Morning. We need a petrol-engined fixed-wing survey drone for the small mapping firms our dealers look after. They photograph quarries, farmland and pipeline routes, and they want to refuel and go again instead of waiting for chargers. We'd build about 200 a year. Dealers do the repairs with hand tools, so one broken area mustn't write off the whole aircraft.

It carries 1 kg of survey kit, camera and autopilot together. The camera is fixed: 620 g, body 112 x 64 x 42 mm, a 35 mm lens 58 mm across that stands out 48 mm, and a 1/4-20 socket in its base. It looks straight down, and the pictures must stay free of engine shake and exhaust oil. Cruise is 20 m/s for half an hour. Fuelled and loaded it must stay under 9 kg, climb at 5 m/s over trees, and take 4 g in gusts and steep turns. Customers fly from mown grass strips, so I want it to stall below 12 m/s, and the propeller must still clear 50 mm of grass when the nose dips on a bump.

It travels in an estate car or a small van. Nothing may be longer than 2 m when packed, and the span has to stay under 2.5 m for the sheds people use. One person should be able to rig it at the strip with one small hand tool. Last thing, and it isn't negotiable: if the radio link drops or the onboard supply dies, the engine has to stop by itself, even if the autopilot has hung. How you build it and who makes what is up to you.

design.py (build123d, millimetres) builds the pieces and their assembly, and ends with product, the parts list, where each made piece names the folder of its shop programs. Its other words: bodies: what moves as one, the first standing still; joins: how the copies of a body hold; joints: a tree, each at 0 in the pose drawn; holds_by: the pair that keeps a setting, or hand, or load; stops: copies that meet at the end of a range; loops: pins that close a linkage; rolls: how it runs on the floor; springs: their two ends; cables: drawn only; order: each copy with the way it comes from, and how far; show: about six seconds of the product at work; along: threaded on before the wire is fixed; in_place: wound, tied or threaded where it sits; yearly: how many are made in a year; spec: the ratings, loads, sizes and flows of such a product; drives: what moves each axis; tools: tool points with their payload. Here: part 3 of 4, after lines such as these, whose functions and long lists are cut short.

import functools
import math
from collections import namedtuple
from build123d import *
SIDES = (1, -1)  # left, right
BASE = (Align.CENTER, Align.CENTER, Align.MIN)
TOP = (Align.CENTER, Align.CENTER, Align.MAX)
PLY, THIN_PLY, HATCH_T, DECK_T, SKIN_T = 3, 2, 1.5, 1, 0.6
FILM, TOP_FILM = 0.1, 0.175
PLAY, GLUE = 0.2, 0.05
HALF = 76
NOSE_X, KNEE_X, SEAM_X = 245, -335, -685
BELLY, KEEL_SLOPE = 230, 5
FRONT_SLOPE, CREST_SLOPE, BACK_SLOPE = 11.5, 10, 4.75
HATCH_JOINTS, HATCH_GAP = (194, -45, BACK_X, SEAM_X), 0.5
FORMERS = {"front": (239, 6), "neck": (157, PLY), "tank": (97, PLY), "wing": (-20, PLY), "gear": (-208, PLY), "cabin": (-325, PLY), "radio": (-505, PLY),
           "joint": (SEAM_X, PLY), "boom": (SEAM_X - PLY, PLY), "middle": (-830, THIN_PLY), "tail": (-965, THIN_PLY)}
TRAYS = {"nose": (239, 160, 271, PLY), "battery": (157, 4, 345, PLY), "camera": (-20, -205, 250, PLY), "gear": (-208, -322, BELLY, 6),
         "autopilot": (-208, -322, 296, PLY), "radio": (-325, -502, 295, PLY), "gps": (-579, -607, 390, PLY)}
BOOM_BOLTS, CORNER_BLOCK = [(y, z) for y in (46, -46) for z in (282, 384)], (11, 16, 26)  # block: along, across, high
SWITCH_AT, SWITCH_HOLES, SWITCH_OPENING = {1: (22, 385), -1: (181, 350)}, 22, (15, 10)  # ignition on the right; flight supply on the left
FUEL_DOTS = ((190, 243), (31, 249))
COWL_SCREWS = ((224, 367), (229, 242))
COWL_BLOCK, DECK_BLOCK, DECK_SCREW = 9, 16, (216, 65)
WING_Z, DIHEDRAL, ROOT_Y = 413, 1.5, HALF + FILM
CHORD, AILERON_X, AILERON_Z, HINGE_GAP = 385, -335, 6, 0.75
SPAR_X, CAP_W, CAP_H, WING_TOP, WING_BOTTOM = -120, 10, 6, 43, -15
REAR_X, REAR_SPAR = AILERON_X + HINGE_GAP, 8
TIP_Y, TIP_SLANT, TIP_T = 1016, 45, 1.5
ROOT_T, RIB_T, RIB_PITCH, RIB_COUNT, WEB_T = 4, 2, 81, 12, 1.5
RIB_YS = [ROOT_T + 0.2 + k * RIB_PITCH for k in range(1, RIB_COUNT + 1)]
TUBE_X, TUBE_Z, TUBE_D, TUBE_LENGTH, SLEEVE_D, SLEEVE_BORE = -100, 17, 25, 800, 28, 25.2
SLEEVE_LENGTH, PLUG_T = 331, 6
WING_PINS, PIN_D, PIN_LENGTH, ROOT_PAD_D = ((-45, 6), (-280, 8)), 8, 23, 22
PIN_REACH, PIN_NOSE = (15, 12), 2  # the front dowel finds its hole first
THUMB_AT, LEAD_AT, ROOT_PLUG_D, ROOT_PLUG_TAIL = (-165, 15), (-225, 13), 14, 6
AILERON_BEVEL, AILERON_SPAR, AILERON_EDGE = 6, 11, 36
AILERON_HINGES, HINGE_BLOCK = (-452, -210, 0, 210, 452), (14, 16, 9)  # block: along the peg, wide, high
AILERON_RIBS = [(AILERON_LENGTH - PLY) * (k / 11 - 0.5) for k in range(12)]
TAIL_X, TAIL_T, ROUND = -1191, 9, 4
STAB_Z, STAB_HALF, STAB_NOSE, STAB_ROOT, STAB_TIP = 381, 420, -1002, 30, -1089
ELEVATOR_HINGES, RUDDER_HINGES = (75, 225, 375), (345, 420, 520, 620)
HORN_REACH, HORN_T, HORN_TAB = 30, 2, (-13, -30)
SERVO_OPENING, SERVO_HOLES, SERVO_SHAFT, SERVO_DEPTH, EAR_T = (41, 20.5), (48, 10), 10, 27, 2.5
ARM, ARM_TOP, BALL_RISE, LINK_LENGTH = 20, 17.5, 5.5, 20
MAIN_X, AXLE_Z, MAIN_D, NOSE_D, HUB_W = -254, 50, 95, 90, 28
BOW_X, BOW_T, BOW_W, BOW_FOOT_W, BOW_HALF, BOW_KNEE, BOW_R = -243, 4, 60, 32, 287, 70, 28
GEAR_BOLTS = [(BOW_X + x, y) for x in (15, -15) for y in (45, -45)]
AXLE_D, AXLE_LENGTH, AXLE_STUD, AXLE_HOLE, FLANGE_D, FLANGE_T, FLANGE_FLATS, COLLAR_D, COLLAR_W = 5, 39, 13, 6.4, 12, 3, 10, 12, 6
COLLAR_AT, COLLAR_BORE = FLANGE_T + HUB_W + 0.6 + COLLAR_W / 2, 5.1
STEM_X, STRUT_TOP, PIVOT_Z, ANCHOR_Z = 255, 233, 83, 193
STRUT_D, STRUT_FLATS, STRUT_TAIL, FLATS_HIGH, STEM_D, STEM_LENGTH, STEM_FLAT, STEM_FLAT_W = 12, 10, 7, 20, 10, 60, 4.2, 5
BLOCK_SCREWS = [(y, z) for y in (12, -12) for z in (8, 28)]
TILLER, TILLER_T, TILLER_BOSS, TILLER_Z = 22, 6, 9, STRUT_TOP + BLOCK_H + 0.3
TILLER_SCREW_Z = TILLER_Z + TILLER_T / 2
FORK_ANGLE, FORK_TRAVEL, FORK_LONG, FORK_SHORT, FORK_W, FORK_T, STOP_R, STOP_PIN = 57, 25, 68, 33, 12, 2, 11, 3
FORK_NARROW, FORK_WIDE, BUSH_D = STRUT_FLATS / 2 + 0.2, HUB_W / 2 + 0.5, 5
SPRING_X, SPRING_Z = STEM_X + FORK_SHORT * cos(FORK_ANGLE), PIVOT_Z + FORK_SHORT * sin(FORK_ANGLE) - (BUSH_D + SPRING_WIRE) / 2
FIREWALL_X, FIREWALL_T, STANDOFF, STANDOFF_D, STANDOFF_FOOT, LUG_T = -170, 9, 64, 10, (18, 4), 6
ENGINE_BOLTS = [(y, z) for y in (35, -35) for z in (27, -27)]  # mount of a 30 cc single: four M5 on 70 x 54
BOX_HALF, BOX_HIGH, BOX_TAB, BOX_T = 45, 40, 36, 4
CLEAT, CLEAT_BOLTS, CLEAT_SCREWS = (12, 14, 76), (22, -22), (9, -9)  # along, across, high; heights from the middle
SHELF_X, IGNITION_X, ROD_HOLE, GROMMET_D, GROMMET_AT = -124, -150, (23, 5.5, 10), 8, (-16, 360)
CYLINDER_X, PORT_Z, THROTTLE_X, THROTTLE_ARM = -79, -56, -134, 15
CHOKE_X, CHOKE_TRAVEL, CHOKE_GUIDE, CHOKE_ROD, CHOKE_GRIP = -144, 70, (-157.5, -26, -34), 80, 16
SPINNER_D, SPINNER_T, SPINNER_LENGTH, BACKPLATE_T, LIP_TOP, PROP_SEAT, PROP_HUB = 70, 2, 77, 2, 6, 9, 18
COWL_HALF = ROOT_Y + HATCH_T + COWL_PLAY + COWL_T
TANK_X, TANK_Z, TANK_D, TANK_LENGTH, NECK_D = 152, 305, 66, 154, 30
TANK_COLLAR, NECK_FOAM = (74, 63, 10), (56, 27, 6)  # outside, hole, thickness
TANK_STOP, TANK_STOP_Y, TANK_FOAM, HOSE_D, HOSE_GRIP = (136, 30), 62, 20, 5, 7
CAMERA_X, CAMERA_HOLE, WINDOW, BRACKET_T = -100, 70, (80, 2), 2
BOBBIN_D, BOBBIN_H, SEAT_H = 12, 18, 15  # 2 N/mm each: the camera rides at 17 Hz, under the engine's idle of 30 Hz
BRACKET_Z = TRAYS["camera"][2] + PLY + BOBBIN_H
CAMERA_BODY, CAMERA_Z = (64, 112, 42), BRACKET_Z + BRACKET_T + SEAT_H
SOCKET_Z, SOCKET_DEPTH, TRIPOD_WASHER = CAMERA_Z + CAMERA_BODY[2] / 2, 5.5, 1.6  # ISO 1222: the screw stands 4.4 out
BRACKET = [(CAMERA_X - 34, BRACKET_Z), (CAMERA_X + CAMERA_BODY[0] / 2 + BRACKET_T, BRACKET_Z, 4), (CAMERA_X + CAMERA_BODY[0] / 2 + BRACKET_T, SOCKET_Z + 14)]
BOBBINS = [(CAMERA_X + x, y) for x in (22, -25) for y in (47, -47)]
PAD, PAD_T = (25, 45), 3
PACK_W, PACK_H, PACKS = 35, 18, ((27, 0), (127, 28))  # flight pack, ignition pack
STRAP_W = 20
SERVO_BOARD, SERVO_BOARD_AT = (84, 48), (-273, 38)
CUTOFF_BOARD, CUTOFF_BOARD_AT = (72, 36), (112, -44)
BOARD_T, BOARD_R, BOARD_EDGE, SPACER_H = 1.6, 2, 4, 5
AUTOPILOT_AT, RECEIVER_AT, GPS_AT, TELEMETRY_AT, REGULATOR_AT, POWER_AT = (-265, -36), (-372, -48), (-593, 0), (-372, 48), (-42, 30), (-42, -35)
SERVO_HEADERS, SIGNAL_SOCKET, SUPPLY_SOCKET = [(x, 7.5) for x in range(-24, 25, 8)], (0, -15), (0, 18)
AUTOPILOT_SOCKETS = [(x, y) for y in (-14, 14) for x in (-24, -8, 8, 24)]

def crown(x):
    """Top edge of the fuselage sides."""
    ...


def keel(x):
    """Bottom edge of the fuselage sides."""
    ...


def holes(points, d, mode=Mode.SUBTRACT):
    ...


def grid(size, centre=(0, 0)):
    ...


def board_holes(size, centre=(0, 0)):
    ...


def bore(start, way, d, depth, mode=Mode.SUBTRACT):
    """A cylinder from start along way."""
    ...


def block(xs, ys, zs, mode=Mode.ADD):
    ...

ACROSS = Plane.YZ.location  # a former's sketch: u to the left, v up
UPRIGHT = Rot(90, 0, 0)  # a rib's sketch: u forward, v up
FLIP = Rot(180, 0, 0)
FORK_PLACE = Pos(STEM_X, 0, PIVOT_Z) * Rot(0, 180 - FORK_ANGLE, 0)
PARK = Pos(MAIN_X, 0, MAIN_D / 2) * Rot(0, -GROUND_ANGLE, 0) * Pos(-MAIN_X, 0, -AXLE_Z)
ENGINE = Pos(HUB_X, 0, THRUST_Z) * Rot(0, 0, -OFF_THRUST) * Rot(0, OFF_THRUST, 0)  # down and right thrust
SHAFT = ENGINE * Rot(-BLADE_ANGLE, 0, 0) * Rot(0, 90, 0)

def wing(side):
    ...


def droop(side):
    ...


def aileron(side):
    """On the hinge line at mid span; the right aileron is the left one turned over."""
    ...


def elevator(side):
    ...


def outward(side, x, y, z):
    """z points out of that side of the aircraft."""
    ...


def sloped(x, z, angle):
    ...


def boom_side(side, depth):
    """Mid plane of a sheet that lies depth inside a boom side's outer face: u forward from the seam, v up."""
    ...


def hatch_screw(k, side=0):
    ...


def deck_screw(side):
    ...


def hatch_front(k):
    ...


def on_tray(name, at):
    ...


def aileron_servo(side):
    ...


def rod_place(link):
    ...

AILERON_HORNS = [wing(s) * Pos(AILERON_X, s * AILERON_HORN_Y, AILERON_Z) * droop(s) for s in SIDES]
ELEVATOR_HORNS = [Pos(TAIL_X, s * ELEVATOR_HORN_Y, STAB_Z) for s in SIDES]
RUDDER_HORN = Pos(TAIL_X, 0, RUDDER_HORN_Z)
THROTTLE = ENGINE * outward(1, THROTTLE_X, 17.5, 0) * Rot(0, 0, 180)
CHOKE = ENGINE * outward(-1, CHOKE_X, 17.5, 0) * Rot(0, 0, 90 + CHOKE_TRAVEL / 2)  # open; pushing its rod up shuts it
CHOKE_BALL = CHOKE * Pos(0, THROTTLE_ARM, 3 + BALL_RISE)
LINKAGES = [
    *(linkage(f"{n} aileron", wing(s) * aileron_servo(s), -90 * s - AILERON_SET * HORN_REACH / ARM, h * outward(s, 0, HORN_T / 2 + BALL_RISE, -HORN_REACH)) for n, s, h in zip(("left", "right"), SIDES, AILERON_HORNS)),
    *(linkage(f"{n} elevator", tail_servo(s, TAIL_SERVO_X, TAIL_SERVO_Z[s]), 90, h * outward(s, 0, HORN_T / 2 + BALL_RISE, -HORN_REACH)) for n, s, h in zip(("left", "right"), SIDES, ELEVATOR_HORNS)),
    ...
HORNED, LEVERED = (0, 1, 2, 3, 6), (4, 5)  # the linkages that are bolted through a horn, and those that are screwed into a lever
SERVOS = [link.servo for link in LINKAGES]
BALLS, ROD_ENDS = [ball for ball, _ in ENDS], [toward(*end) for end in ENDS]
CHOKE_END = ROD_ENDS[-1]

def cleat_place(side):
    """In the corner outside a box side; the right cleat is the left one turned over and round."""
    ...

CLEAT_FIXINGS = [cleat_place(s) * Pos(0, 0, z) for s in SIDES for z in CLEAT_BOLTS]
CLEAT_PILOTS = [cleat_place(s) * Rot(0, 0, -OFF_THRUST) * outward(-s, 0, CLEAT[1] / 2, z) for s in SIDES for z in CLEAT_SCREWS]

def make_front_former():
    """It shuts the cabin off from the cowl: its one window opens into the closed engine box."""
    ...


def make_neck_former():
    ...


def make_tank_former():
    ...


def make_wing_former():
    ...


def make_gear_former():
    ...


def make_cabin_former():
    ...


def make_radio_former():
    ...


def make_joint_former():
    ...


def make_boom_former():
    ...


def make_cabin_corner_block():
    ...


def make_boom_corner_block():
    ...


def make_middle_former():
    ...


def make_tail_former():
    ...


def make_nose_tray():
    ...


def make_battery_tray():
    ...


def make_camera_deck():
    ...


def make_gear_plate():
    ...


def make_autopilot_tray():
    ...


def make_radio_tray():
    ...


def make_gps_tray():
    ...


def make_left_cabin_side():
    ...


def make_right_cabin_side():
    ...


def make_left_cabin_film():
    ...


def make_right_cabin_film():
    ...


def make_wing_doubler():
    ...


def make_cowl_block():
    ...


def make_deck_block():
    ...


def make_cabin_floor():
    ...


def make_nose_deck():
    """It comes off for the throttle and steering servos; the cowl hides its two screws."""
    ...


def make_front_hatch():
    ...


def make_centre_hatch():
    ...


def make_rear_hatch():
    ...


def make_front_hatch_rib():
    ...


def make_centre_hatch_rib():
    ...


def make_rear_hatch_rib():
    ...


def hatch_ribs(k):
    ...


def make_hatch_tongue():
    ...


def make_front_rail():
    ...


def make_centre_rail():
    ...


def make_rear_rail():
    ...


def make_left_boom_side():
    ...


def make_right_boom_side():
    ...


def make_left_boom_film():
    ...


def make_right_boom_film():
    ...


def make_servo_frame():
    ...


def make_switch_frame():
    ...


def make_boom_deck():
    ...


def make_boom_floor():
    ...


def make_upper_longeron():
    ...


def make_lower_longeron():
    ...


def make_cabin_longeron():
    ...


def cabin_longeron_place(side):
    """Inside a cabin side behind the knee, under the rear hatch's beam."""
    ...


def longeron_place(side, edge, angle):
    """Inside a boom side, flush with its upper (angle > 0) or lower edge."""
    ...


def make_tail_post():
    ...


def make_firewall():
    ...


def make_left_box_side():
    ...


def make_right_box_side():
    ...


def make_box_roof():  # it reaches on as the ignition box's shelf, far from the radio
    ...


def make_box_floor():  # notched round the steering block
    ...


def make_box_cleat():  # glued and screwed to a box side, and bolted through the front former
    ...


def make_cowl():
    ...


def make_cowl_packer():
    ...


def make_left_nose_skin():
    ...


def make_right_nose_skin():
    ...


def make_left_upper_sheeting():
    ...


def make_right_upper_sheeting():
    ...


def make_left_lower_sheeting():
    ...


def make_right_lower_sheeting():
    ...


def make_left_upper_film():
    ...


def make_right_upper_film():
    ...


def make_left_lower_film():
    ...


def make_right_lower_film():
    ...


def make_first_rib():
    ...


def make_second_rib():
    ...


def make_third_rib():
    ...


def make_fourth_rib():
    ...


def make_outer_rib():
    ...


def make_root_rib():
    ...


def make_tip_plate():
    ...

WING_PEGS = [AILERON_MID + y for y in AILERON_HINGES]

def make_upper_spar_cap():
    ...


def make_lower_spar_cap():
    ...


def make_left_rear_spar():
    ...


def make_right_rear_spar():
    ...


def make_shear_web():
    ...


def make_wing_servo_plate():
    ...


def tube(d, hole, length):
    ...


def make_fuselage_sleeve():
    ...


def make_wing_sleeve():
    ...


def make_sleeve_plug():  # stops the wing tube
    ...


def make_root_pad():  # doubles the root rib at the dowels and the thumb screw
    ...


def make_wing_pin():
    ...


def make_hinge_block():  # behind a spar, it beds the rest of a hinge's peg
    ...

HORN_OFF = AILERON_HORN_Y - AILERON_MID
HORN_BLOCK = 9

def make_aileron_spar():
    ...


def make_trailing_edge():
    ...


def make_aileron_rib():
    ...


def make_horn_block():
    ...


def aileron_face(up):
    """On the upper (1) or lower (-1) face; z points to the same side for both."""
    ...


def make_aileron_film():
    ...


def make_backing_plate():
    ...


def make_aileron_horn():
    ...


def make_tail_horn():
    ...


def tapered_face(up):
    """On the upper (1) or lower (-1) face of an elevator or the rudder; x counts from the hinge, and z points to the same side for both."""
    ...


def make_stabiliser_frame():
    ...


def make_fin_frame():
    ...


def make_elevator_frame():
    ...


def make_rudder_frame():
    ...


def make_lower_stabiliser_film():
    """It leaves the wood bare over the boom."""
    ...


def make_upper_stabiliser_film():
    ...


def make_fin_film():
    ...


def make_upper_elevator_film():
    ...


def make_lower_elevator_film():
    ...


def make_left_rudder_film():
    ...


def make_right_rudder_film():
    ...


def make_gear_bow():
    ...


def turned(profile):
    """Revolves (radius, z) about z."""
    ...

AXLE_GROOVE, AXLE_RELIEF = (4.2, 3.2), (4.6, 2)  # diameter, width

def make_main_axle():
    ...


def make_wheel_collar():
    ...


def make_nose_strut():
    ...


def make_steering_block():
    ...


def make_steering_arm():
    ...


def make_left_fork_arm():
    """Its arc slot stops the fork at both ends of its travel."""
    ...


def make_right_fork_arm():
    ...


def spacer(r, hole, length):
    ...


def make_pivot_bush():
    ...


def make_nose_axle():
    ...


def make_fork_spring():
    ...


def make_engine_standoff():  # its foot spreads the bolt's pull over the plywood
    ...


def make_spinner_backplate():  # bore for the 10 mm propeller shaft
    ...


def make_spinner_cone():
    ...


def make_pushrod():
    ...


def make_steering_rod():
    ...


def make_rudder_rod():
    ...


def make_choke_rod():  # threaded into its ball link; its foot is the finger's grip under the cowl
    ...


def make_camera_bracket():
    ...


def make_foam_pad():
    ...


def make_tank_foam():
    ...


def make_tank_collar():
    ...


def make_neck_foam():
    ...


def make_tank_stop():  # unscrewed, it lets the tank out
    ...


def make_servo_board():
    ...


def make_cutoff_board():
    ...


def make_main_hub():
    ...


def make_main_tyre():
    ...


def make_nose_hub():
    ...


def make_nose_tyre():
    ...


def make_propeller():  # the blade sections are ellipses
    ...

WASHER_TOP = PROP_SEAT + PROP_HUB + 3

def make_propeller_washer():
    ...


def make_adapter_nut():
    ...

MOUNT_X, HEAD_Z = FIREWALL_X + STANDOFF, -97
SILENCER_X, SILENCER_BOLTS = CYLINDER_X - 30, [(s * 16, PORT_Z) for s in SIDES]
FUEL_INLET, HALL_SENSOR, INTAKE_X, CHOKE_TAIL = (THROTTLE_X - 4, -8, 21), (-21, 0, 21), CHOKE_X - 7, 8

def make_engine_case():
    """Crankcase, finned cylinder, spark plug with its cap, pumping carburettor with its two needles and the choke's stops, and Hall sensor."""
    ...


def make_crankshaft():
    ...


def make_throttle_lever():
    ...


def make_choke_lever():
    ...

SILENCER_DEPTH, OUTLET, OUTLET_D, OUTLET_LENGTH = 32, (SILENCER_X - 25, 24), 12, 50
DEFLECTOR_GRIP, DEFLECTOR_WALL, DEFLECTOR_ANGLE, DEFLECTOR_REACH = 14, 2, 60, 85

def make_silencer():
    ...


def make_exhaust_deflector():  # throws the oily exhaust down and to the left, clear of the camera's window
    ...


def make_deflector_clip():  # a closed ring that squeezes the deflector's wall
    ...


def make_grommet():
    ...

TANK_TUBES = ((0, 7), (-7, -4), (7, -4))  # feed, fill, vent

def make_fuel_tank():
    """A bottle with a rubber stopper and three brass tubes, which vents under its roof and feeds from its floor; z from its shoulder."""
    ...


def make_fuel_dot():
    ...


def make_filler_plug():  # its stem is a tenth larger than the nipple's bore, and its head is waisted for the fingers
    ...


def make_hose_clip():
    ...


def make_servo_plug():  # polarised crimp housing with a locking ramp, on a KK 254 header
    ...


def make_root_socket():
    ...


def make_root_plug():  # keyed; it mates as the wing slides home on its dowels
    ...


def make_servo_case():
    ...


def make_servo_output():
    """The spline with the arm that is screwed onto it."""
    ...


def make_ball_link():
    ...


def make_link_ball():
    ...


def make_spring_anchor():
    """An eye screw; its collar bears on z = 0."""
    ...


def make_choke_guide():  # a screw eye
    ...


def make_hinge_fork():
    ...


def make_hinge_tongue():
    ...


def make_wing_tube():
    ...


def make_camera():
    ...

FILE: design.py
def make_camera_window():
    with BuildPart() as part:
        Cylinder(WINDOW[0] / 2, WINDOW[1], align=BASE)
    return part.part


def make_damper():
    with BuildPart() as part:
        Cylinder(BOBBIN_D / 2, BOBBIN_H, align=BASE)
        Cylinder(1.5, 6, align=TOP)
        bore((0, 0, BOBBIN_H), (0, 0, -1), 3, 5)
    return part.part


def make_camera_post():  # holds the bracket on a damper; the camera sits square on four of them
    with BuildPart() as part:
        with BuildSketch():
            RegularPolygon(2.75, 6, major_radius=False)
        extrude(amount=SEAT_H)
        Cylinder(1.5, 6, align=TOP)
        bore((0, 0, SEAT_H), (0, 0, -1), 2.5, 7)
    return part.part


def case(size, r=3, sockets=(), aerials=()):
    """An electronic unit, with sockets (x, y, along x, along y) in its top, and aerials (foot, way, diameter, length)."""
    with BuildPart() as part:
        Box(*size, align=BASE)
        fillet(part.edges().filter_by(Axis.Z), r)
        for x, y, w, d in sockets:
            block((x - w / 2, x + w / 2), (y - d / 2, y + d / 2), (size[2] - 0.8, size[2]), Mode.SUBTRACT)
        for aerial in aerials:
            bore(*aerial, Mode.ADD)
    return part.part


def make_strap():
    with BuildPart() as part:
        with BuildSketch(Plane.XZ):
            with Locations((0, (PAD_T + PACK_H - PLY) / 2)):
                RectangleRounded(PACK_W + 2, PLY + PAD_T + PACK_H + 2, 1)
                Rectangle(PACK_W, PLY + PAD_T + PACK_H, mode=Mode.SUBTRACT)
        extrude(amount=STRAP_W / 2, both=True)
    return part.part


def make_switch():
    with BuildPart() as part:
        with BuildSketch():
            RectangleRounded(28, 13, 2)
            holes([(s * SWITCH_HOLES / 2, 0) for s in SIDES], 2.5)
        extrude(amount=1.5)
        Box(SWITCH_OPENING[0] - 0.4, SWITCH_OPENING[1] - 0.4, 15, align=TOP)
        block((0, 5), (-2.5, 2.5), (1.5, 5.5))
    return part.part


# Standard parts
BLIND_NUTS = {3: (10, 0.8, 4.2, 2.8), 4: (15, 1, 5.4, 5), 5: (17, 1.2, 6.5, 6.8), 6: (19, 1.2, 7.6, 7.8)}  # flange, its thickness, barrel, its length
HEADS = {"cap": {3: (5.5, 3, 2.5), 4: (7, 4, 3), 5: (8.5, 5, 4)}, "button": {3: (5.7, 1.65, 2), 4: (7.6, 2.2, 2.5)}, "pan": {2.2: (4.2, 1.8, 0), 2.9: (5.5, 2.4, 0)},
         "thumb": {6: (18, 8, 0), 6.35: (16, 5, 0)}}  # diameter, height, key


def blind_nut(d):
    flange, t, barrel, length = BLIND_NUTS[d]
    with BuildPart() as part:
        turned([(d / 2, -t), (flange / 2, -t), (flange / 2, 0), (barrel / 2, 0), (barrel / 2, length), (d / 2, length)])
    return part.part


def screw(kind, d, length):
    head, high, key = HEADS[kind][d]
    with BuildPart() as part:
        Cylinder(head / 2, high, align=BASE)
        fillet(part.edges().sort_by(Axis.Z)[-1], high * (0.8 if kind == "button" else 0.5 if kind == "pan" else 0.1))
        Cylinder(d / 2, length, align=TOP)
        with BuildSketch(Plane.XY.offset(high)):
            if key:
                RegularPolygon(key / 2, 6, major_radius=False)
            else:
                Rectangle(head / 2, d / 4)
                Rectangle(d / 4, head / 2)
        extrude(amount=-high / 2, mode=Mode.SUBTRACT)
    return part.part


def nut(d, flats, hexagon, high):
    with BuildPart() as part:
        with BuildSketch():
            RegularPolygon(flats / 2, 6, major_radius=False)
        extrude(amount=hexagon)
        Cylinder(flats * 0.47, high, align=BASE)
        bore((0, 0, 0), (0, 0, 1), d, high)
    return part.part


def make_spring_pin():
    with BuildPart() as part:
        add(spacer(STOP_PIN / 2, 1.8, 14))
        block((0, STOP_PIN), (-0.15, 0.15), (0, 14), Mode.SUBTRACT)
    return part.part


def set_screw(d, length):
    with BuildPart() as part:
        Cylinder(d / 2, length, align=TOP)
        chamfer(part.edges().filter_by(GeomType.CIRCLE), 0.3)
    return part.part


ALONG = Rot(0, 90, 0)  # z forward
WING_HINGES = [wing(s) * Pos(AILERON_X, s * y, AILERON_Z) for s in SIDES for y in WING_PEGS]
TAIL_HINGES = [Pos(TAIL_X, s * y, STAB_Z) for s in SIDES for y in ELEVATOR_HINGES] + [Pos(TAIL_X, 0, z) * UPRIGHT for z in RUDDER_HINGES]
MAIN_AXLES = [outward(s, MAIN_X, BOW_HALF, AXLE_Z) for s in SIDES]
MAIN_WHEELS = [axle * Pos(0, 0, FLANGE_T + 0.3 + HUB_W / 2) for axle in MAIN_AXLES]
NOSE_WHEEL = FORK_PLACE * outward(1, FORK_LONG, 0, 0)
FORK_PINS = ((0, FORK_NARROW), (-FORK_SHORT, FORK_NARROW), (FORK_LONG, FORK_WIDE))
HATCH_FIXINGS = [hatch_screw(k, s) for k in range(3) for s in SIDES]
BOARD_POSTS = [on_tray("autopilot", p) for p in board_holes(SERVO_BOARD, SERVO_BOARD_AT)] + [on_tray("battery", p) for p in board_holes(CUTOFF_BOARD, CUTOFF_BOARD_AT)]
SWITCHES = [outward(s, x, ROOT_Y, z) for s, (x, z) in SWITCH_AT.items()]
WASHERED = [*(Pos(x, y, BELLY - HATCH_T - BOW_T) * FLIP for x, y in GEAR_BOLTS), *(Pos(FORMERS["front"][0], y, STRUT_TOP + z) * Rot(0, -90, 0) for y, z in BLOCK_SCREWS),
            *(Pos(SEAM_X + PLY + CORNER_BLOCK[0], y, z) * ALONG for y, z in BOOM_BOLTS), *(p * Pos(CLEAT[0] / 2, 0, 0) * ALONG for p in CLEAT_FIXINGS)]
NUTS_M4 = [*(on_tray("gear", p) * FLIP for p in GEAR_BOLTS), *(Pos(SEAM_X - PLY - CORNER_BLOCK[0], y, z) * ALONG for y, z in BOOM_BOLTS),
           *(p * Pos(-CLEAT[0] / 2 - FORMERS["front"][1], 0, 0) * ALONG for p in CLEAT_FIXINGS)]
COWL_FIXINGS = [outward(s, x, COWL_HALF, z) for s in SIDES for x, z in COWL_SCREWS]
GROMMETS = [ENGINE * Pos(FIREWALL_X, *FUEL_INLET[1:]) * ALONG, Pos(NOSE_X, *GROMMET_AT) * ALONG]
DEFLECTOR = ENGINE * Pos(*OUTLET, PORT_Z - OUTLET_LENGTH + DEFLECTOR_GRIP)
ROOT_PLUGS = [outward(s, LEAD_AT[0], ROOT_Y, WING_Z + LEAD_AT[1]) for s in SIDES]
PADS = [*(on_tray("battery", p) for p in PACKS), ENGINE * Pos(IGNITION_X, 0, BOX_HIGH + PLY), *(on_tray("autopilot", AUTOPILOT_AT) * Pos(s * 24, 0, 0) for s in SIDES),
        on_tray("radio", RECEIVER_AT) * Rot(0, 0, 90), on_tray("gps", GPS_AT), on_tray("radio", TELEMETRY_AT) * Rot(0, 0, 90), *(on_tray("camera", p) for p in (REGULATOR_AT, POWER_AT))]
TANK = Pos(TANK_X, 0, TANK_Z) * ACROSS
TANK_STOP_PLACE = Pos(FORMERS["wing"][0], 0, TANK_Z) * ACROSS
TANK_FIXINGS = [TANK_STOP_PLACE * Pos(s * TANK_STOP_Y, 0, 0) * FLIP for s in SIDES]
FUEL_NIPPLES = [outward(-1, x, ROOT_Y, z) for x, z in FUEL_DOTS]
# The tip of each tube that takes a hose; z points along the tube, away from the hose
SPIGOTS = [*(TANK * Pos(*p, 22) * FLIP for p in TANK_TUBES), *(p * Pos(0, 0, -14) for p in FUEL_NIPPLES), ENGINE * Pos(*FUEL_INLET) * ALONG]
ON_PAD = Pos(0, 0, PAD_T)
UNITS = {"Flight battery": (PACK_W, 105, PACK_H), "Ignition battery": (PACK_W, 72, PACK_H), "Ignition box": (PACK_W, 64, PACK_H), "Autopilot": (81, 50, 16), "Receiver": (47, 25, 14),
         "GPS and compass": (46, 46, 13), "Telemetry radio": (53, 28, 11), "Servo regulator": (30, 45, 12), "Power module": (25, 45, 10)}


def former_place(name):
    return Pos(FORMERS[name][0], 0, 0) * ACROSS


def corner_places(way):
    """way: 1 in the cabin, -1 in the boom."""
    return [Pos(SEAM_X + way * PLY, y, z) * Rot(0 if y > 0 else 180, 90 - 90 * way, 0) for y, z in BOOM_BOLTS]


def tray_place(name):
    return Pos(0, 0, TRAYS[name][2])


def rib_place(side, k):
    return wing(side) * Pos(0, side * RIB_YS[k], 0) * UPRIGHT


def film_off(up):
    return Pos(0, 0, up * (TAIL_T + FILM) / 2)


def film_on_taper(up):
    return tapered_face(up) * Pos(0, 0, up * FILM / 2)


def placed(part, places):
    return [place * part for place in places]


if __name__ == "__main__":
    assembly = Compound(children=[
        Location() * make_left_cabin_side(),  # Left cabin side-1
        Location() * make_right_cabin_side(),  # Right cabin side-1
        former_place("front") * make_front_former(),  # Front former-1
        former_place("neck") * make_neck_former(),  # Neck former-1
        former_place("tank") * make_tank_former(),  # Tank former-1
        former_place("wing") * make_wing_former(),  # Cabin front former-1
        former_place("gear") * make_gear_former(),  # Low former-1
        former_place("cabin") * make_cabin_former(),  # Cabin rear former-1
        former_place("radio") * make_radio_former(),  # Radio former-1
        former_place("joint") * make_joint_former(),  # Joint former-1
        tray_place("nose") * make_nose_tray(),  # Nose tray-1
        tray_place("battery") * make_battery_tray(),  # Front tray-1
        tray_place("camera") * make_camera_deck(),  # Payload deck-1
        tray_place("gear") * make_gear_plate(),  # Undercarriage plate-1
        tray_place("autopilot") * make_autopilot_tray(),  # Avionics tray-1
        tray_place("radio") * make_radio_tray(),  # Rear tray-1
        tray_place("gps") * make_gps_tray(),  # GPS tray-1
        *placed(make_cabin_longeron(), [cabin_longeron_place(s) for s in SIDES]),  # Cabin longeron
        *placed(make_cabin_corner_block(), corner_places(1)),  # Cabin corner block
        *placed(make_wing_doubler(), [Pos(0, s * (HALF - 1.5 * PLY), 0) * UPRIGHT for s in SIDES]),  # Side doubler

        *placed(make_cowl_block(), [outward(s, x, HALF - PLY - COWL_BLOCK, z) for s in SIDES for x, z in COWL_SCREWS]),  # Cowl block
        *placed(make_deck_block(), [deck_screw(s) * FLIP for s in SIDES]),  # Deck block
        *placed(make_switch_frame(), [p * Pos(0, 0, -FILM - PLY) for p in SWITCHES]),  # Switch doubler
        outward(1, TUBE_X, -HALF, WING_Z + TUBE_Z) * make_fuselage_sleeve(),  # Fuselage sleeve-1
        hatch_screw(0) * make_front_rail(),  # Front hatch beam-1
        hatch_screw(1) * make_centre_rail(),  # Centre hatch beam-1
        hatch_screw(2) * make_rear_rail(),  # Rear hatch beam-1
        Location() * make_cabin_floor(),  # Cabin floor-1
        Pos(CAMERA_X, 0, BELLY) * make_camera_window(),  # Camera window-1
        sloped(NOSE_X - HATCH_GAP, crown(NOSE_X - HATCH_GAP), -FRONT_SLOPE) * make_nose_deck(),  # Nose deck-1
        Location() * make_left_cabin_film(),  # Left cabin film-1
        Location() * make_right_cabin_film(),  # Right cabin film-1
        hatch_front(0) * make_front_hatch(),  # Front hatch-1
        Location() * make_centre_hatch(),  # Centre hatch-1
        hatch_front(2) * make_rear_hatch(),  # Rear hatch-1
        *placed(make_hatch_tongue(), [hatch_front(k) for k in range(3)]),  # Hatch tongue
        *placed(make_front_hatch_rib(), hatch_ribs(0)),  # Front hatch rib
        *placed(make_centre_hatch_rib(), hatch_ribs(1)),  # Centre hatch rib
        *placed(make_rear_hatch_rib(), hatch_ribs(2)),  # Rear hatch rib
        *placed(tube(7, 3.2, 0.5), [p * Pos(0, 0, HATCH_T) for p in HATCH_FIXINGS] + COWL_FIXINGS),  # Washer M3
        *placed(screw("button", 3, 8), [p * Pos(0, 0, HATCH_T + 0.5) for p in HATCH_FIXINGS]),  # Hatch screw, nylon patch
        *placed(blind_nut(3), [p * Pos(0, 0, -PLY) for p in HATCH_FIXINGS + [on_tray("camera", p) for p in BOBBINS] + BOARD_POSTS + TANK_FIXINGS]),  # Blind nut M3
        *placed(blind_nut(4), NUTS_M4),  # Blind nut M4
        *placed(tube(9, 4.3, 0.8), WASHERED),  # Washer M4
        *placed(screw("cap", 4, 16), [p * Pos(0, 0, 0.8) for p in WASHERED[:8]]),  # Screw M4, thread lock
        *placed(screw("cap", 4, 30), [p * Pos(0, 0, 0.8) for p in WASHERED[8:12]]),  # Boom screw, thread lock
        *placed(screw("cap", 4, 20), [p * Pos(0, 0, 0.8) for p in WASHERED[12:]]),  # Cleat bolt, thread lock
        ENGINE * Pos(FIREWALL_X, 0, 0) * ACROSS * make_firewall(),  # Firewall-1
        ENGINE * Pos(0, BOX_HALF + BOX_T / 2, 0) * UPRIGHT * make_left_box_side(),  # Left box side-1
        ENGINE * Pos(0, -BOX_HALF - BOX_T / 2, 0) * UPRIGHT * make_right_box_side(),  # Right box side-1
        ENGINE * Pos(0, 0, BOX_HIGH) * make_box_roof(),  # Box roof-1
        ENGINE * Pos(0, 0, -BOX_HIGH) * make_box_floor(),  # Box floor-1
        *placed(make_box_cleat(), [cleat_place(s) for s in SIDES]),  # Box cleat
        *placed(make_grommet(), GROMMETS),  # Grommet
        *placed(blind_nut(5), [ENGINE * Pos(FIREWALL_X - FIREWALL_T, y, z) * ALONG for y, z in ENGINE_BOLTS]),  # Blind nut M5
        Location() * make_cowl(),  # Cowl-1
        *placed(make_cowl_packer(), [outward(s, x, ROOT_Y, z) for s in SIDES for x, z in COWL_SCREWS]),  # Cowl packer
        *placed(screw("pan", 2.9, 13), [p * Pos(0, 0, 0.5) for p in COWL_FIXINGS] + [p * Pos(0, 0, BOX_T) for p in CLEAT_PILOTS]),  # Tapping screw

        boom_side(1, THIN_PLY / 2) * make_left_boom_side(),  # Left boom side-1
        boom_side(-1, THIN_PLY / 2) * make_right_boom_side(),  # Right boom side-1
        boom_side(1, -FILM / 2) * make_left_boom_film(),  # Left boom film-1
        boom_side(-1, -FILM / 2) * make_right_boom_film(),  # Right boom film-1
        former_place("boom") * make_boom_former(),  # Boom former-1
        *placed(make_boom_corner_block(), corner_places(-1)),  # Boom corner block
        former_place("middle") * make_middle_former(),  # Middle former-1
        former_place("tail") * make_tail_former(),  # Tail former-1
        *placed(make_upper_longeron(), [longeron_place(s, crown, BACK_SLOPE) for s in SIDES]),  # Upper longeron
        *placed(make_lower_longeron(), [longeron_place(s, keel, -KEEL_SLOPE) for s in SIDES]),  # Lower longeron
        *placed(make_servo_frame(), [p * Pos(-SERVO_SHAFT, 0, -t) for p, t in zip(SERVOS, [FILM + PLY] * 2 + [FILM + THIN_PLY] * 2 + [PLY] * 2 + [FILM + THIN_PLY])]),  # Servo doubler
        Location() * make_tail_post(),  # Tail post-1
        sloped(SEAM_X - 0.3, crown(SEAM_X - 0.3), BACK_SLOPE) * make_boom_deck(),  # Boom deck-1
        sloped(SEAM_X - 0.3, keel(SEAM_X - 0.3), -KEEL_SLOPE) * make_boom_floor(),  # Boom floor-1

        Pos(0, 0, STAB_Z) * make_stabiliser_frame(),  # Stabiliser frame-1
        *placed(make_upper_stabiliser_film(), [Pos(0, 0, STAB_Z) * film_off(1) * Rot(90 - 90 * s, 0, 0) for s in SIDES]),  # Upper stabiliser film
        *placed(make_lower_stabiliser_film(), [Pos(0, 0, STAB_Z) * film_off(-1) * Rot(90 - 90 * s, 0, 0) for s in SIDES]),  # Lower stabiliser film
        UPRIGHT * make_fin_frame(),  # Fin frame-1
        *placed(make_fin_film(), [UPRIGHT * film_off(-s) for s in SIDES]),  # Fin film
        *placed(make_elevator_frame(), [elevator(s) for s in SIDES]),  # Elevator frame
        *placed(make_upper_elevator_film(), [elevator(s) * film_on_taper(s) for s in SIDES]),  # Upper elevator film
        *placed(make_lower_elevator_film(), [elevator(s) * film_on_taper(-s) for s in SIDES]),  # Lower elevator film
        Pos(TAIL_X, 0, 0) * UPRIGHT * make_rudder_frame(),  # Rudder frame-1
        Pos(TAIL_X, 0, 0) * UPRIGHT * film_on_taper(-1) * make_left_rudder_film(),  # Left rudder film-1
        Pos(TAIL_X, 0, 0) * UPRIGHT * film_on_taper(1) * make_right_rudder_film(),  # Right rudder film-1
        *placed(make_tail_horn(), [p * Rot(-90, 0, 0) for p in ELEVATOR_HORNS] + [RUDDER_HORN]),  # Tail horn

        *placed(make_root_rib(), [Pos(0, s * (ROOT_Y + ROOT_T / 2), WING_Z) * UPRIGHT for s in SIDES]),  # Root rib
        *placed(make_first_rib(), [rib_place(s, 0) for s in SIDES]),  # First rib
        *placed(make_second_rib(), [rib_place(s, 1) for s in SIDES]),  # Second rib
        *placed(make_third_rib(), [rib_place(s, 2) for s in SIDES]),  # Third rib
        *placed(make_fourth_rib(), [rib_place(s, 3) for s in SIDES]),  # Fourth rib
        *placed(make_outer_rib(), [rib_place(s, k) for s in SIDES for k in range(4, RIB_COUNT)]),  # Outer rib
        *placed(make_upper_spar_cap(), [wing(s) * Pos(SPAR_X, 0, 0) * Rot(0, 0, 90 - 90 * s) for s in SIDES]),  # Upper spar cap
        *placed(make_lower_spar_cap(), [wing(s) * Pos(SPAR_X, 0, 0) * Rot(0, 0, 90 - 90 * s) for s in SIDES]),  # Lower spar cap
        *placed(make_shear_web(), [wing(s) * Pos(SPAR_X - CAP_W / 2, s * (y - RIB_PITCH / 2), (WING_TOP + WING_BOTTOM) / 2) * ACROSS for s in SIDES for y in RIB_YS]),  # Shear web
        wing(1) * make_left_rear_spar(),  # Left rear spar-1
        wing(-1) * make_right_rear_spar(),  # Right rear spar-1
        *placed(make_tip_plate(), [wing(s) * Pos(0, s * TIP_Y, 0) * Rot(90 - s * TIP_SLANT, 0, 0) * Pos(0, 0, s * TIP_T / 2) for s in SIDES]),  # Wing tip plate
        *placed(make_wing_servo_plate(), [wing(s) * aileron_servo(s) * Pos(-SERVO_SHAFT, 0, -FILM) * Rot(0, 0, 90 - 90 * s) for s in SIDES]),  # Wing servo plate
        *placed(make_wing_sleeve(), [outward(s, TUBE_X, ROOT_Y, WING_Z + TUBE_Z) for s in SIDES]),  # Wing sleeve
        *placed(make_sleeve_plug(), [outward(s, TUBE_X, TUBE_LENGTH / 2 + 0.5, WING_Z + TUBE_Z) for s in SIDES]),  # Sleeve plug
        *placed(make_root_pad(), [outward(s, x, ROOT_Y + ROOT_T, WING_Z + z) for s in SIDES for x, z in (*WING_PINS, THUMB_AT)]),  # Root pad
        *placed(make_wing_pin(), [outward(s, x, ROOT_Y - reach, WING_Z + z) for s in SIDES for (x, z), reach in zip(WING_PINS, PIN_REACH)]),  # Locating dowel
        *placed(make_root_plug(), ROOT_PLUGS),  # Wing root plug
        *placed(make_root_socket(), [p * FLIP for p in ROOT_PLUGS]),  # Wing root socket
        wing(1) * make_left_nose_skin(),  # Left wing nose skin-1
        wing(-1) * make_right_nose_skin(),  # Right wing nose skin-1
        wing(1) * make_left_upper_sheeting(),  # Left upper sheeting-1
        wing(-1) * make_right_upper_sheeting(),  # Right upper sheeting-1
        wing(1) * make_left_lower_sheeting(),  # Left lower sheeting-1
        wing(-1) * make_right_lower_sheeting(),  # Right lower sheeting-1
        wing(1) * make_left_upper_film(),  # Left upper wing film-1
        wing(-1) * make_right_upper_film(),  # Right upper wing film-1
        wing(1) * make_left_lower_film(),  # Left lower wing film-1
        wing(-1) * make_right_lower_film(),  # Right lower wing film-1
        outward(1, TUBE_X, -TUBE_LENGTH / 2, WING_Z + TUBE_Z) * make_wing_tube(),  # Wing tube-1
        *placed(blind_nut(6), [outward(s, THUMB_AT[0], ROOT_Y + 2 * ROOT_T, WING_Z + THUMB_AT[1]) * FLIP for s in SIDES]),  # Blind nut M6
        *placed(screw("thumb", 6, 16), [outward(s, THUMB_AT[0], HALF - 2 * PLY, WING_Z + THUMB_AT[1]) * FLIP for s in SIDES]),  # Thumb screw

        *placed(make_aileron_spar(), [aileron(s) for s in SIDES]),  # Aileron spar
        *placed(make_trailing_edge(), [aileron(s) for s in SIDES]),  # Trailing edge
        *placed(make_aileron_rib(), [aileron(s) * Pos(0, y, 0) * UPRIGHT for s in SIDES for y in AILERON_RIBS]),  # Aileron rib
        *placed(make_horn_block(), [aileron(s) * Pos(0, HORN_OFF + k * (HORN_BLOCK + HORN_T + 2 * GLUE) / 2, 0) * UPRIGHT for s in SIDES for k in SIDES]),  # Horn block
        *placed(make_aileron_film(), [aileron(s) * aileron_face(s * up) * Pos(0, 0, s * up * FILM / 2) for s in SIDES for up in SIDES]),  # Aileron film
        *placed(make_aileron_horn(), [p * Rot(-90, 0, 0) for p in AILERON_HORNS]),  # Aileron horn
        *placed(make_backing_plate(), [p * aileron_face(1) * Pos(0, 0, FILM) for p in AILERON_HORNS]),  # Horn backing plate
        *placed(make_hinge_block(), [p * Pos(HINGE_GAP + REAR_SPAR, 0, 0) for p in WING_HINGES] + [aileron(s) * Pos(-AILERON_SPAR - HINGE_BLOCK[0], y, 0) for s in SIDES for y in AILERON_HINGES]),  # Hinge block
        *placed(make_hinge_fork(), WING_HINGES + TAIL_HINGES),  # Hinge fork
        *placed(make_hinge_tongue(), [p * droop(1 if p.position.Y > 0 else -1) for p in WING_HINGES] + TAIL_HINGES),  # Hinge tongue

        *placed(make_servo_case(), SERVOS[:4]),  # Surface servo case
        *placed(make_servo_output(), [link.arm for link in LINKAGES[:4]]),  # Surface servo output
        SERVOS[4] * make_servo_case(),  # Throttle servo case-1
        LINKAGES[4].arm * make_servo_output(),  # Throttle servo output-1
        SERVOS[5] * make_servo_case(),  # Steering servo case-1
        LINKAGES[5].arm * make_servo_output(),  # Steering servo output-1
        SERVOS[6] * make_servo_case(),  # Rudder servo case-1
        LINKAGES[6].arm * make_servo_output(),  # Rudder servo output-1
        *placed(screw("pan", 2.2, 9.5), [p * Pos(x, y, EAR_T) for p in SERVOS for x, y in grid(SERVO_HOLES, (-SERVO_SHAFT, 0))] + [p * Pos(s * SWITCH_HOLES / 2, 0, 1.5) for p in SWITCHES for s in SIDES] + [deck_screw(s) * Pos(0, 0, HATCH_T) for s in SIDES]),  # Small tapping screw
        *placed(make_pushrod(), [rod_place(link) for link in LINKAGES[:5]]),  # Pushrod
        rod_place(LINKAGES[5]) * make_steering_rod(),  # Steering rod-1
        rod_place(LINKAGES[6]) * make_rudder_rod(),  # Rudder rod-1
        CHOKE_END * Pos(LINK_LENGTH - 10, 0, 0) * ALONG * Rot(0, 0, -90) * make_choke_rod(),  # Choke rod-1
        ENGINE * Pos(FIREWALL_X, *CHOKE_GUIDE[1:]) * ALONG * make_choke_guide(),  # Choke guide-1
        *placed(make_ball_link(), ROD_ENDS),  # Ball link
        *placed(nut(3, 5.5, 1.5, 1.5), [p * Pos(LINK_LENGTH, 0, 0) * ALONG for p in ROD_ENDS]),  # Jam nut M3
        *placed(make_link_ball(), BALLS),  # Link ball
        *placed(screw("cap", 3, 12), [p * Pos(0, 0, 3.5) for p in [link.near for link in LINKAGES] + [LINKAGES[k].far for k in LEVERED] + [CHOKE_BALL]]),  # Ball screw M3, thread lock
        *placed(screw("cap", 3, 16), [LINKAGES[k].far * Pos(0, 0, 3.5) for k in HORNED]),  # Horn bolt
        *placed(nut(3, 5.5, 2.4, 4), [LINKAGES[k].far * Pos(0, 0, -BALL_RISE - HORN_T) * FLIP for k in HORNED] + [FORK_PLACE * outward(1, u, y + FORK_T, 0) for u, y in FORK_PINS]),  # Lock nut M3

        Location() * make_gear_bow(),  # Undercarriage bow-1
        *placed(make_main_axle(), MAIN_AXLES),  # Main axle
        *placed(nut(6, 10, 5.2, 7), [p * Pos(0, 0, -BOW_T) * FLIP for p in MAIN_AXLES]),  # Lock nut M6
        *placed(make_main_hub(), MAIN_WHEELS),  # Main wheel hub
        *placed(make_main_tyre(), MAIN_WHEELS),  # Main tyre
        *placed(make_wheel_collar(), [p * Pos(0, 0, COLLAR_AT) for p in MAIN_AXLES]),  # Wheel collar
        *placed(set_screw(3, 4), [p * Pos(AXLE_GROOVE[0] / 2 + 4, 0, COLLAR_AT) * ALONG for p in MAIN_AXLES] + [outward(1, STEM_X, STEM_FLAT + 4, TILLER_SCREW_Z)]),  # Set screw, thread lock
        Pos(NOSE_X, 0, STRUT_TOP) * make_steering_block(),  # Steering bearing block-1
        Pos(STEM_X, 0, STRUT_TOP) * make_nose_strut(),  # Nose strut-1
        Pos(STEM_X, 0, TILLER_Z) * make_steering_arm(),  # Steering arm-1
        outward(1, STEM_X, -7, PIVOT_Z + STOP_R) * Rot(0, 0, 90) * make_spring_pin(),  # Fork stop pin-1
        Pos(STEM_X + STRUT_D / 2, 0, ANCHOR_Z) * ALONG * make_spring_anchor(),  # Spring anchor, thread lock-1
        FORK_PLACE * make_left_fork_arm(),  # Left fork arm-1
        FORK_PLACE * make_right_fork_arm(),  # Right fork arm-1
        *placed(make_pivot_bush(), [FORK_PLACE * outward(1, u, -y, 0) for u, y in FORK_PINS[:2]]),  # Fork bush
        FORK_PLACE * outward(1, FORK_LONG, -FORK_WIDE, 0) * make_nose_axle(),  # Nose axle-1
        *placed(screw("button", 3, 20), [FORK_PLACE * outward(-1, u, y + FORK_T, 0) for u, y in FORK_PINS[:2]]),  # Fork bolt
        FORK_PLACE * outward(-1, FORK_LONG, FORK_WIDE + FORK_T, 0) * screw("cap", 3, 40),  # Axle bolt-1
        Pos(SPRING_X, 0, SPRING_Z) * make_fork_spring(),  # Fork spring-1
        NOSE_WHEEL * make_nose_hub(),  # Nose wheel hub-1
        NOSE_WHEEL * make_nose_tyre(),  # Nose tyre-1

        *placed(make_engine_standoff(), [ENGINE * Pos(FIREWALL_X, y, z) * ALONG for y, z in ENGINE_BOLTS]),  # Engine stand-off
        *placed(screw("cap", 5, 80), [ENGINE * Pos(MOUNT_X + LUG_T, y, z) * ALONG for y, z in ENGINE_BOLTS]),  # Engine bolt, thread lock
        ENGINE * make_engine_case(),  # Engine case-1
        SHAFT * make_crankshaft(),  # Crankshaft-1
        THROTTLE * make_throttle_lever(),  # Throttle lever-1
        CHOKE * make_choke_lever(),  # Choke lever-1
        ENGINE * make_silencer(),  # Silencer-1
        DEFLECTOR * make_exhaust_deflector(),  # Exhaust deflector-1
        DEFLECTOR * Pos(0, 0, -10) * make_deflector_clip(),  # Deflector clip-1
        *placed(screw("cap", 5, 40), [ENGINE * Pos(SILENCER_X - SILENCER_DEPTH, y, z) * Rot(0, -90, 0) for y, z in SILENCER_BOLTS]),  # Silencer bolt, thread lock
        SHAFT * make_spinner_backplate(),  # Spinner backplate-1
        SHAFT * Pos(0, 0, PROP_SEAT) * make_propeller(),  # Propeller-1
        SHAFT * Pos(0, 0, PROP_SEAT + PROP_HUB) * make_propeller_washer(),  # Drive washer-1
        SHAFT * Pos(0, 0, WASHER_TOP) * make_adapter_nut(),  # Adapter nut-1
        SHAFT * make_spinner_cone(),  # Spinner cone-1
        SHAFT * Pos(0, 0, SPINNER_LENGTH) * screw("button", 4, 12),  # Spinner screw, thread lock-1
        TANK * make_fuel_tank(),  # Fuel tank-1
        TANK_STOP_PLACE * make_tank_stop(),  # Tank stop-1
        TANK_STOP_PLACE * make_tank_foam(),  # Tank foam-1
        Pos(FORMERS["tank"][0] + (PLY - TANK_COLLAR[2]) / 2, 0, TANK_Z) * ACROSS * make_tank_collar(),  # Tank collar-1
        Pos(FORMERS["neck"][0] - NECK_FOAM[2], 0, TANK_Z) * ACROSS * make_neck_foam(),  # Neck foam-1
        *placed(screw("button", 3, 8), [p * Pos(0, 0, PLY) for p in TANK_FIXINGS]),  # Tank stop screw, nylon patch
        *placed(make_fuel_dot(), FUEL_NIPPLES),  # Fuel nipple
        FUEL_NIPPLES[0] * Pos(0, 0, 1.2) * make_filler_plug(),  # Filler plug-1
        *placed(make_hose_clip(), [p * Pos(0, 0, 2) for p in SPIGOTS]),  # Hose clip

        *placed(make_foam_pad(), PADS),  # Foam pad
        *placed(make_strap(), PADS[:3]),  # Strap
        PADS[0] * ON_PAD * case(UNITS["Flight battery"], 3, [(0, 45, 6, 11)]),  # Flight battery-1
        PADS[1] * ON_PAD * case(UNITS["Ignition battery"], 3, [(0, -22, 6, 8)]),  # Ignition battery-1
        PADS[2] * ON_PAD * case(UNITS["Ignition box"], 3),  # Ignition box-1
        on_tray("autopilot", AUTOPILOT_AT) * ON_PAD * case(UNITS["Autopilot"], 5, [(x, y, 9, 5) for x, y in AUTOPILOT_SOCKETS]),  # Autopilot-1
        on_tray("radio", RECEIVER_AT) * ON_PAD * case(UNITS["Receiver"], 2, [(17, 0, 8, 20)], [((-19, 0, 14), (0, 0, 1), 1.5, 60), ((-23, 0, 7), (-1, 0, 0), 1.5, 60)]),  # Receiver-1
        on_tray("gps", GPS_AT) * ON_PAD * case(UNITS["GPS and compass"], 20),  # GPS and compass-1
        on_tray("radio", TELEMETRY_AT) * ON_PAD * case(UNITS["Telemetry radio"], 2, [(20, 0, 5, 10)], [((-20, 0, 11), (0, 0, 1), 8, 85)]),  # Telemetry radio-1
        PADS[8] * ON_PAD * case(UNITS["Servo regulator"], 2, [(x, 0, 2, 36) for x in (-8, -4, 0, 4, 8)]),  # Servo regulator-1
        PADS[9] * ON_PAD * case(UNITS["Power module"], 2, [(0, 0, 5, 10)]),  # Power module-1
        *placed(make_switch(), SWITCHES),  # Slide switch
        *placed(tube(6, 3.2, SPACER_H), BOARD_POSTS),  # Board spacer
        *placed(screw("button", 3, 10), [p * Pos(0, 0, SPACER_H + BOARD_T) for p in BOARD_POSTS]),  # Board screw, thread lock
        on_tray("autopilot", SERVO_BOARD_AT) * Pos(0, 0, SPACER_H) * make_servo_board(),  # Servo board-1
        *placed(make_servo_plug(), [on_tray("autopilot", SERVO_BOARD_AT) * Pos(*p, SPACER_H + BOARD_T) for p in SERVO_HEADERS]),  # Servo plug
        on_tray("battery", CUTOFF_BOARD_AT) * Pos(0, 0, SPACER_H) * make_cutoff_board(),  # Ignition cut-off board-1
        *placed(make_damper(), [on_tray("camera", p) for p in BOBBINS]),  # Rubber damper
        Location() * make_camera_bracket(),  # Camera bracket-1
        *placed(make_camera_post(), [Pos(x, y, BRACKET_Z + BRACKET_T) for x, y in BOBBINS]),  # Camera post, thread lock
        Pos(CAMERA_X, 0, CAMERA_Z) * make_camera(),  # Survey camera-1
        Pos(BRACKET[-1][0], 0, SOCKET_Z) * ALONG * tube(12, 6.4, TRIPOD_WASHER),  # Washer M6-1
        Pos(BRACKET[-1][0] + TRIPOD_WASHER, 0, SOCKET_Z) * ALONG * screw("thumb", 6.35, 8),  # Tripod screw-1
    ])
    assembly.locate(PARK)


def n(piece, *numbers):
    return [f"{piece}-{k}" for k in numbers or (1,)]


def one(*pieces):
    return [f"{piece}-1" for piece in pieces]


def share(piece, k, count, skip=0):
    """The k-th run of count copies."""
    return n(piece, *range(skip + k * count + 1, skip + (k + 1) * count + 1))


def spot(p, frame=Location()):
    return list((PARK * frame * Pos(*p)).position)


def way(v, frame=Location()):
    return list(Vector(*spot(v, frame)) - Vector(*spot((0, 0, 0), frame)))


def put(copies, v, travel, frame=Location()):
    return {"put": [copies] if isinstance(copies, str) else copies, "from": way(v, frame), "travel": travel}


def led(copies, *moves):
    """Comes in by several straight moves, given from its place outward."""
    return {"put": [copies] if isinstance(copies, str) else copies, "path": [way(move) for move in moves]}


def group(name, *steps):
    return {"group": name, "steps": [{"put": steps[0]}, *steps[1:]]}


def joined(how, copies, others):
    return [[a, b, how] for a in copies for b in others]


def paired(how, copies, others):
    return [[a, b, how] for a, b in zip(copies, others)]


def made(folder, material, finish=None, **more):
    return {"folder": folder, "material": material, **({"finish": finish} if finish else {}), **more}


def bought(name, material, finish, grams=None, threads=()):
    return {"bought": name, "material": material, "finish": finish, **({"grams": grams} if grams else {}), **({"threads": list(threads)} if threads else {})}


def thread(d, pitch, start, end, male=False):
    return {"male": male, "d": d, "pitch": pitch, "from": list(start), "to": list(end)}


def hinge(name, frame, axis, limits=None, on="airframe"):
    return {"name": name, "type": "hinge", "on": on, "moves": name, "at": spot((0, 0, 0), frame), "axis": way(axis, frame), **({"range": list(limits)} if limits else {})}


FORE, AFT, LEFT, RIGHT, UP, DOWN = (1, 0, 0), (-1, 0, 0), (0, 1, 0), (0, -1, 0), (0, 0, 1), (0, 0, -1)
HANDS = ("Left", "Right")
CLEAR = 210  # lifts a part out of the cabin
RED, WHITE, RED_FILM, WHITE_FILM = "#dc1a20 paint", "white paint", "#dc1a20 plastic", "white plastic"
BLACK, ALLOY = "black plastic", "aluminium 6061-T6"
ENGINE_NAME = "30 cc single-cylinder two-stroke gasoline engine, 2.6 kW at 8500 rpm, with carburettor and detented choke, spark plug and Hall speed sensor"

SERVO_NAMES = {kind: f"standard metal-gear servo 6 V, {torque} N m, 250:1, with potentiometer and single arm" for kind, torque in (("Surface", 1.03), ("Throttle", 0.41), ("Steering", 0.71), ("Rudder", 1.03))}
CASES = [*share("Surface servo case", 0, 4), *one("Throttle servo case", "Steering servo case", "Rudder servo case")]
OUTPUTS = [name.replace("case", "output") for name in CASES]
RODS = [*share("Pushrod", 0, 5), *one("Steering rod", "Rudder rod")]
ARM_SCREW, BIG_SCREW, SET_SCREW, BOOM_SCREW = "Ball screw M3, thread lock", "Screw M4, thread lock", "Set screw, thread lock", "Boom screw, thread lock"
HATCH_SCREW, TANK_SCREW, CLEAT_BOLT, CAMERA_POST = "Hatch screw, nylon patch", "Tank stop screw, nylon patch", "Cleat bolt, thread lock", "Camera post, thread lock"
HATCH_STIFFENERS, BOX_SIDES = ("Front hatch rib", "Centre hatch rib", "Rear hatch rib"), one("Left box side", "Right box side")
FAR_SCREWS = {**dict(zip(HORNED, share("Horn bolt", 0, 5))), **dict(zip(LEVERED, n(ARM_SCREW, 8, 9)))}
HORN_NUTS, FORK_NUTS = dict(zip(HORNED, share("Lock nut M3", 0, 5))), n("Lock nut M3", 6, 7, 8)
CABIN_SIDES, BOOM_SIDES = one("Left cabin side", "Right cabin side"), one("Left boom side", "Right boom side")
CABIN_RINGS = one("Front former", "Neck former", "Tank former", "Cabin front former", "Low former", "Cabin rear former", "Radio former", "Joint former")
CABIN_TRAYS = one("Nose tray", "Front tray", "Payload deck", "Undercarriage plate", "Avionics tray", "Rear tray", "GPS tray")
BOOM_RINGS = one("Boom former", "Middle former", "Tail former")
BEAMS, HATCHES = one("Front hatch beam", "Centre hatch beam", "Rear hatch beam"), one("Front hatch", "Centre hatch", "Rear hatch")
NUTTED = ("Payload deck", "Avionics tray", "Front tray")
PADDED = one("Flight battery", "Ignition battery", "Ignition box", "Autopilot", "Autopilot", "Receiver", "GPS and compass", "Telemetry radio", "Servo regulator", "Power module")
PAD_TRAYS = one(*["Front tray"] * 2, "Box roof", *["Avionics tray"] * 2, "Rear tray", "GPS tray", "Rear tray", *["Payload deck"] * 2)


def wing_ribs(k):
    return [f"{name} rib-{k + 1}" for name in ("First", "Second", "Third", "Fourth")] + share("Outer rib", k, RIB_COUNT - 4)


def aileron_frame(k):
    return share("Aileron rib", k, len(AILERON_RIBS)) + share("Horn block", k, 2)


def hinge_blocks(k):
    """Of the wing, and of its aileron."""
    return share("Hinge block", k, 5), share("Hinge block", k, 5, 10)


def far_end(k):
    return [f"Link ball-{2 * k + 2}", FAR_SCREWS[k], *[HORN_NUTS.get(k)] * (k in HORNED)]


def hinge_points(k, count, skip=0):
    return share("Hinge fork", k, count, skip), share("Hinge tongue", k, count, skip)


def wing_joins(k):
    hand, ribs, root, caps = HANDS[k], wing_ribs(k), n("Root rib", k + 1), n("Upper spar cap", k + 1) + n("Lower spar cap", k + 1)
    spar, sleeve, bar = one(f"{hand} rear spar"), n("Wing sleeve", k + 1), n("Aileron spar", k + 1) + n("Trailing edge", k + 1)
    (forks, tongues), (front, rear) = hinge_points(k, 5), hinge_blocks(k)
    return [*joined("glue", root + ribs + n("Wing tip plate", k + 1), caps + spar), *joined("glue", share("Shear web", k, RIB_COUNT), caps), *joined("glue", sleeve, root + ribs[:4] + n("Sleeve plug", k + 1)),
            *joined("glue", share("Locating dowel", k, 2) + share("Root pad", k, 3), root), *paired("glue", share("Locating dowel", k, 2), share("Root pad", k, 3)),
            *joined("press", n("Blind nut M6", k + 1), root), *joined("glue", n("Wing servo plate", k + 1), ribs[2:4]),
            *joined("glue", one(f"{hand} wing nose skin"), ribs + caps), *joined("glue", forks, spar),
            *[j for side, cap in zip(("upper", "lower"), caps) for j in joined("glue", one(f"{hand} {side} sheeting"), [cap, *spar, *ribs[:2]]) + joined("glue", one(f"{hand} {side} wing film"), [cap, *spar, *ribs[2:]])],
            *joined("glue", aileron_frame(k) + share("Aileron film", k, 2), bar), *joined("glue", n("Aileron horn", k + 1), share("Horn block", k, 2) + n("Horn backing plate", k + 1)),
            *joined("glue", tongues + rear, bar[:1]), *joined("glue", front, spar), *paired("glue", forks + tongues, front + rear), *joined("glue", n("Wing root plug", k + 1), root)]


def servo_steps(k, travel=45):
    return [put([CASES[k], OUTPUTS[k]], UP, travel, SERVOS[k]), put(share("Small tapping screw", k, 4), UP, travel, SERVOS[k])]


def rod_steps(k, v, travel, frame=Location()):
    """A pushrod with its two ball links is laid on, and bolted at both ends."""
    link = LINKAGES[k]
    ends = [put([f"{name}-{2 * k + e}" for name in names], (0, 0, 2 * e - 3), 20, rod_place(link)) for e in (1, 2) for names in (["Jam nut M3"], ["Ball link", "Link ball"])]
    return [group(f"{link.name} rod", [RODS[k]], *ends), put(f"@{link.name} rod", v, travel, frame), put(n(ARM_SCREW, k + 1), UP, 14 if k in HORNED else CLEAR, link.near), put(FAR_SCREWS[k], UP, 30, link.far),
            *[put(HORN_NUTS.get(k), DOWN, 8, link.far)] * (k in HORNED)]


def link_and_ball(number):
    return n("Ball link", number) + n("Link ball", number)


def box_wall(k):
    return group(f"{HANDS[k]} box wall", [BOX_SIDES[k]], put(n("Box cleat", k + 1), (0, SIDES[k], 0), 20, ENGINE), put(share("Tapping screw", k, 2, 4), (0, -SIDES[k], 0), 20, ENGINE))


def wing_steps(k):
    s, hand, at, flap = SIDES[k], HANDS[k], wing(SIDES[k]), AILERON_HORNS[k]
    (forks, tongues), (front, rear) = hinge_points(k, 5), hinge_blocks(k)
    return [group(f"{hand} aileron", n("Aileron spar", k + 1), put(aileron_frame(k) + rear, AFT, 30, flap), put(n("Trailing edge", k + 1), AFT, 30, flap),
                  put(n("Aileron film", 2 * k + 1), UP, 30, flap), put(n("Aileron film", 2 * k + 2), DOWN, 30, flap), put(n("Aileron horn", k + 1), DOWN, 40, flap),
                  put(n("Horn backing plate", k + 1), UP, 20, flap), put(forks + tongues, FORE, 30, flap)),
            group(f"{hand} wing", n("Lower spar cap", k + 1), put(wing_ribs(k) + n("Root rib", k + 1), UP, 70, at), put(n("Upper spar cap", k + 1), UP, 30, at),
                  put(share("Shear web", k, RIB_COUNT), UP, 70, at), put(f"{hand} rear spar-1", AFT, 30, at), put(front, UP, 30, at), put(n("Wing tip plate", k + 1), (0, s, 0), 80, at),
                  put(n("Wing sleeve", k + 1), (0, -s, 0), SLEEVE_LENGTH + 10), put(n("Sleeve plug", k + 1), (0, -s, 0), SLEEVE_LENGTH + 10), led(share("Root pad", k, 3), (0, s * 5, 0), (0, 0, 70)),
                  put(share("Locating dowel", k, 2), (0, -s, 0), 25), led(n("Blind nut M6", k + 1) + n("Wing root plug", k + 1), (0, s * 12, 0), (0, 0, 70)), put(n("Wing servo plate", k + 1), UP, 20, SERVOS[k]),
                  put(n("Servo doubler", k + 1), DOWN, 60, SERVOS[k]), put(f"{hand} wing nose skin-1", FORE, 130, at),
                  put(one(f"{hand} upper sheeting"), UP, 40, at), put(one(f"{hand} lower sheeting"), DOWN, 40, at), put(f"{hand} upper wing film-1", UP, 40, at), put(f"{hand} lower wing film-1", DOWN, 40, at),
                  put(f"@{hand} aileron", AFT, 40, at), *servo_steps(k), *rod_steps(k, (0, s, -2), 60, at))]
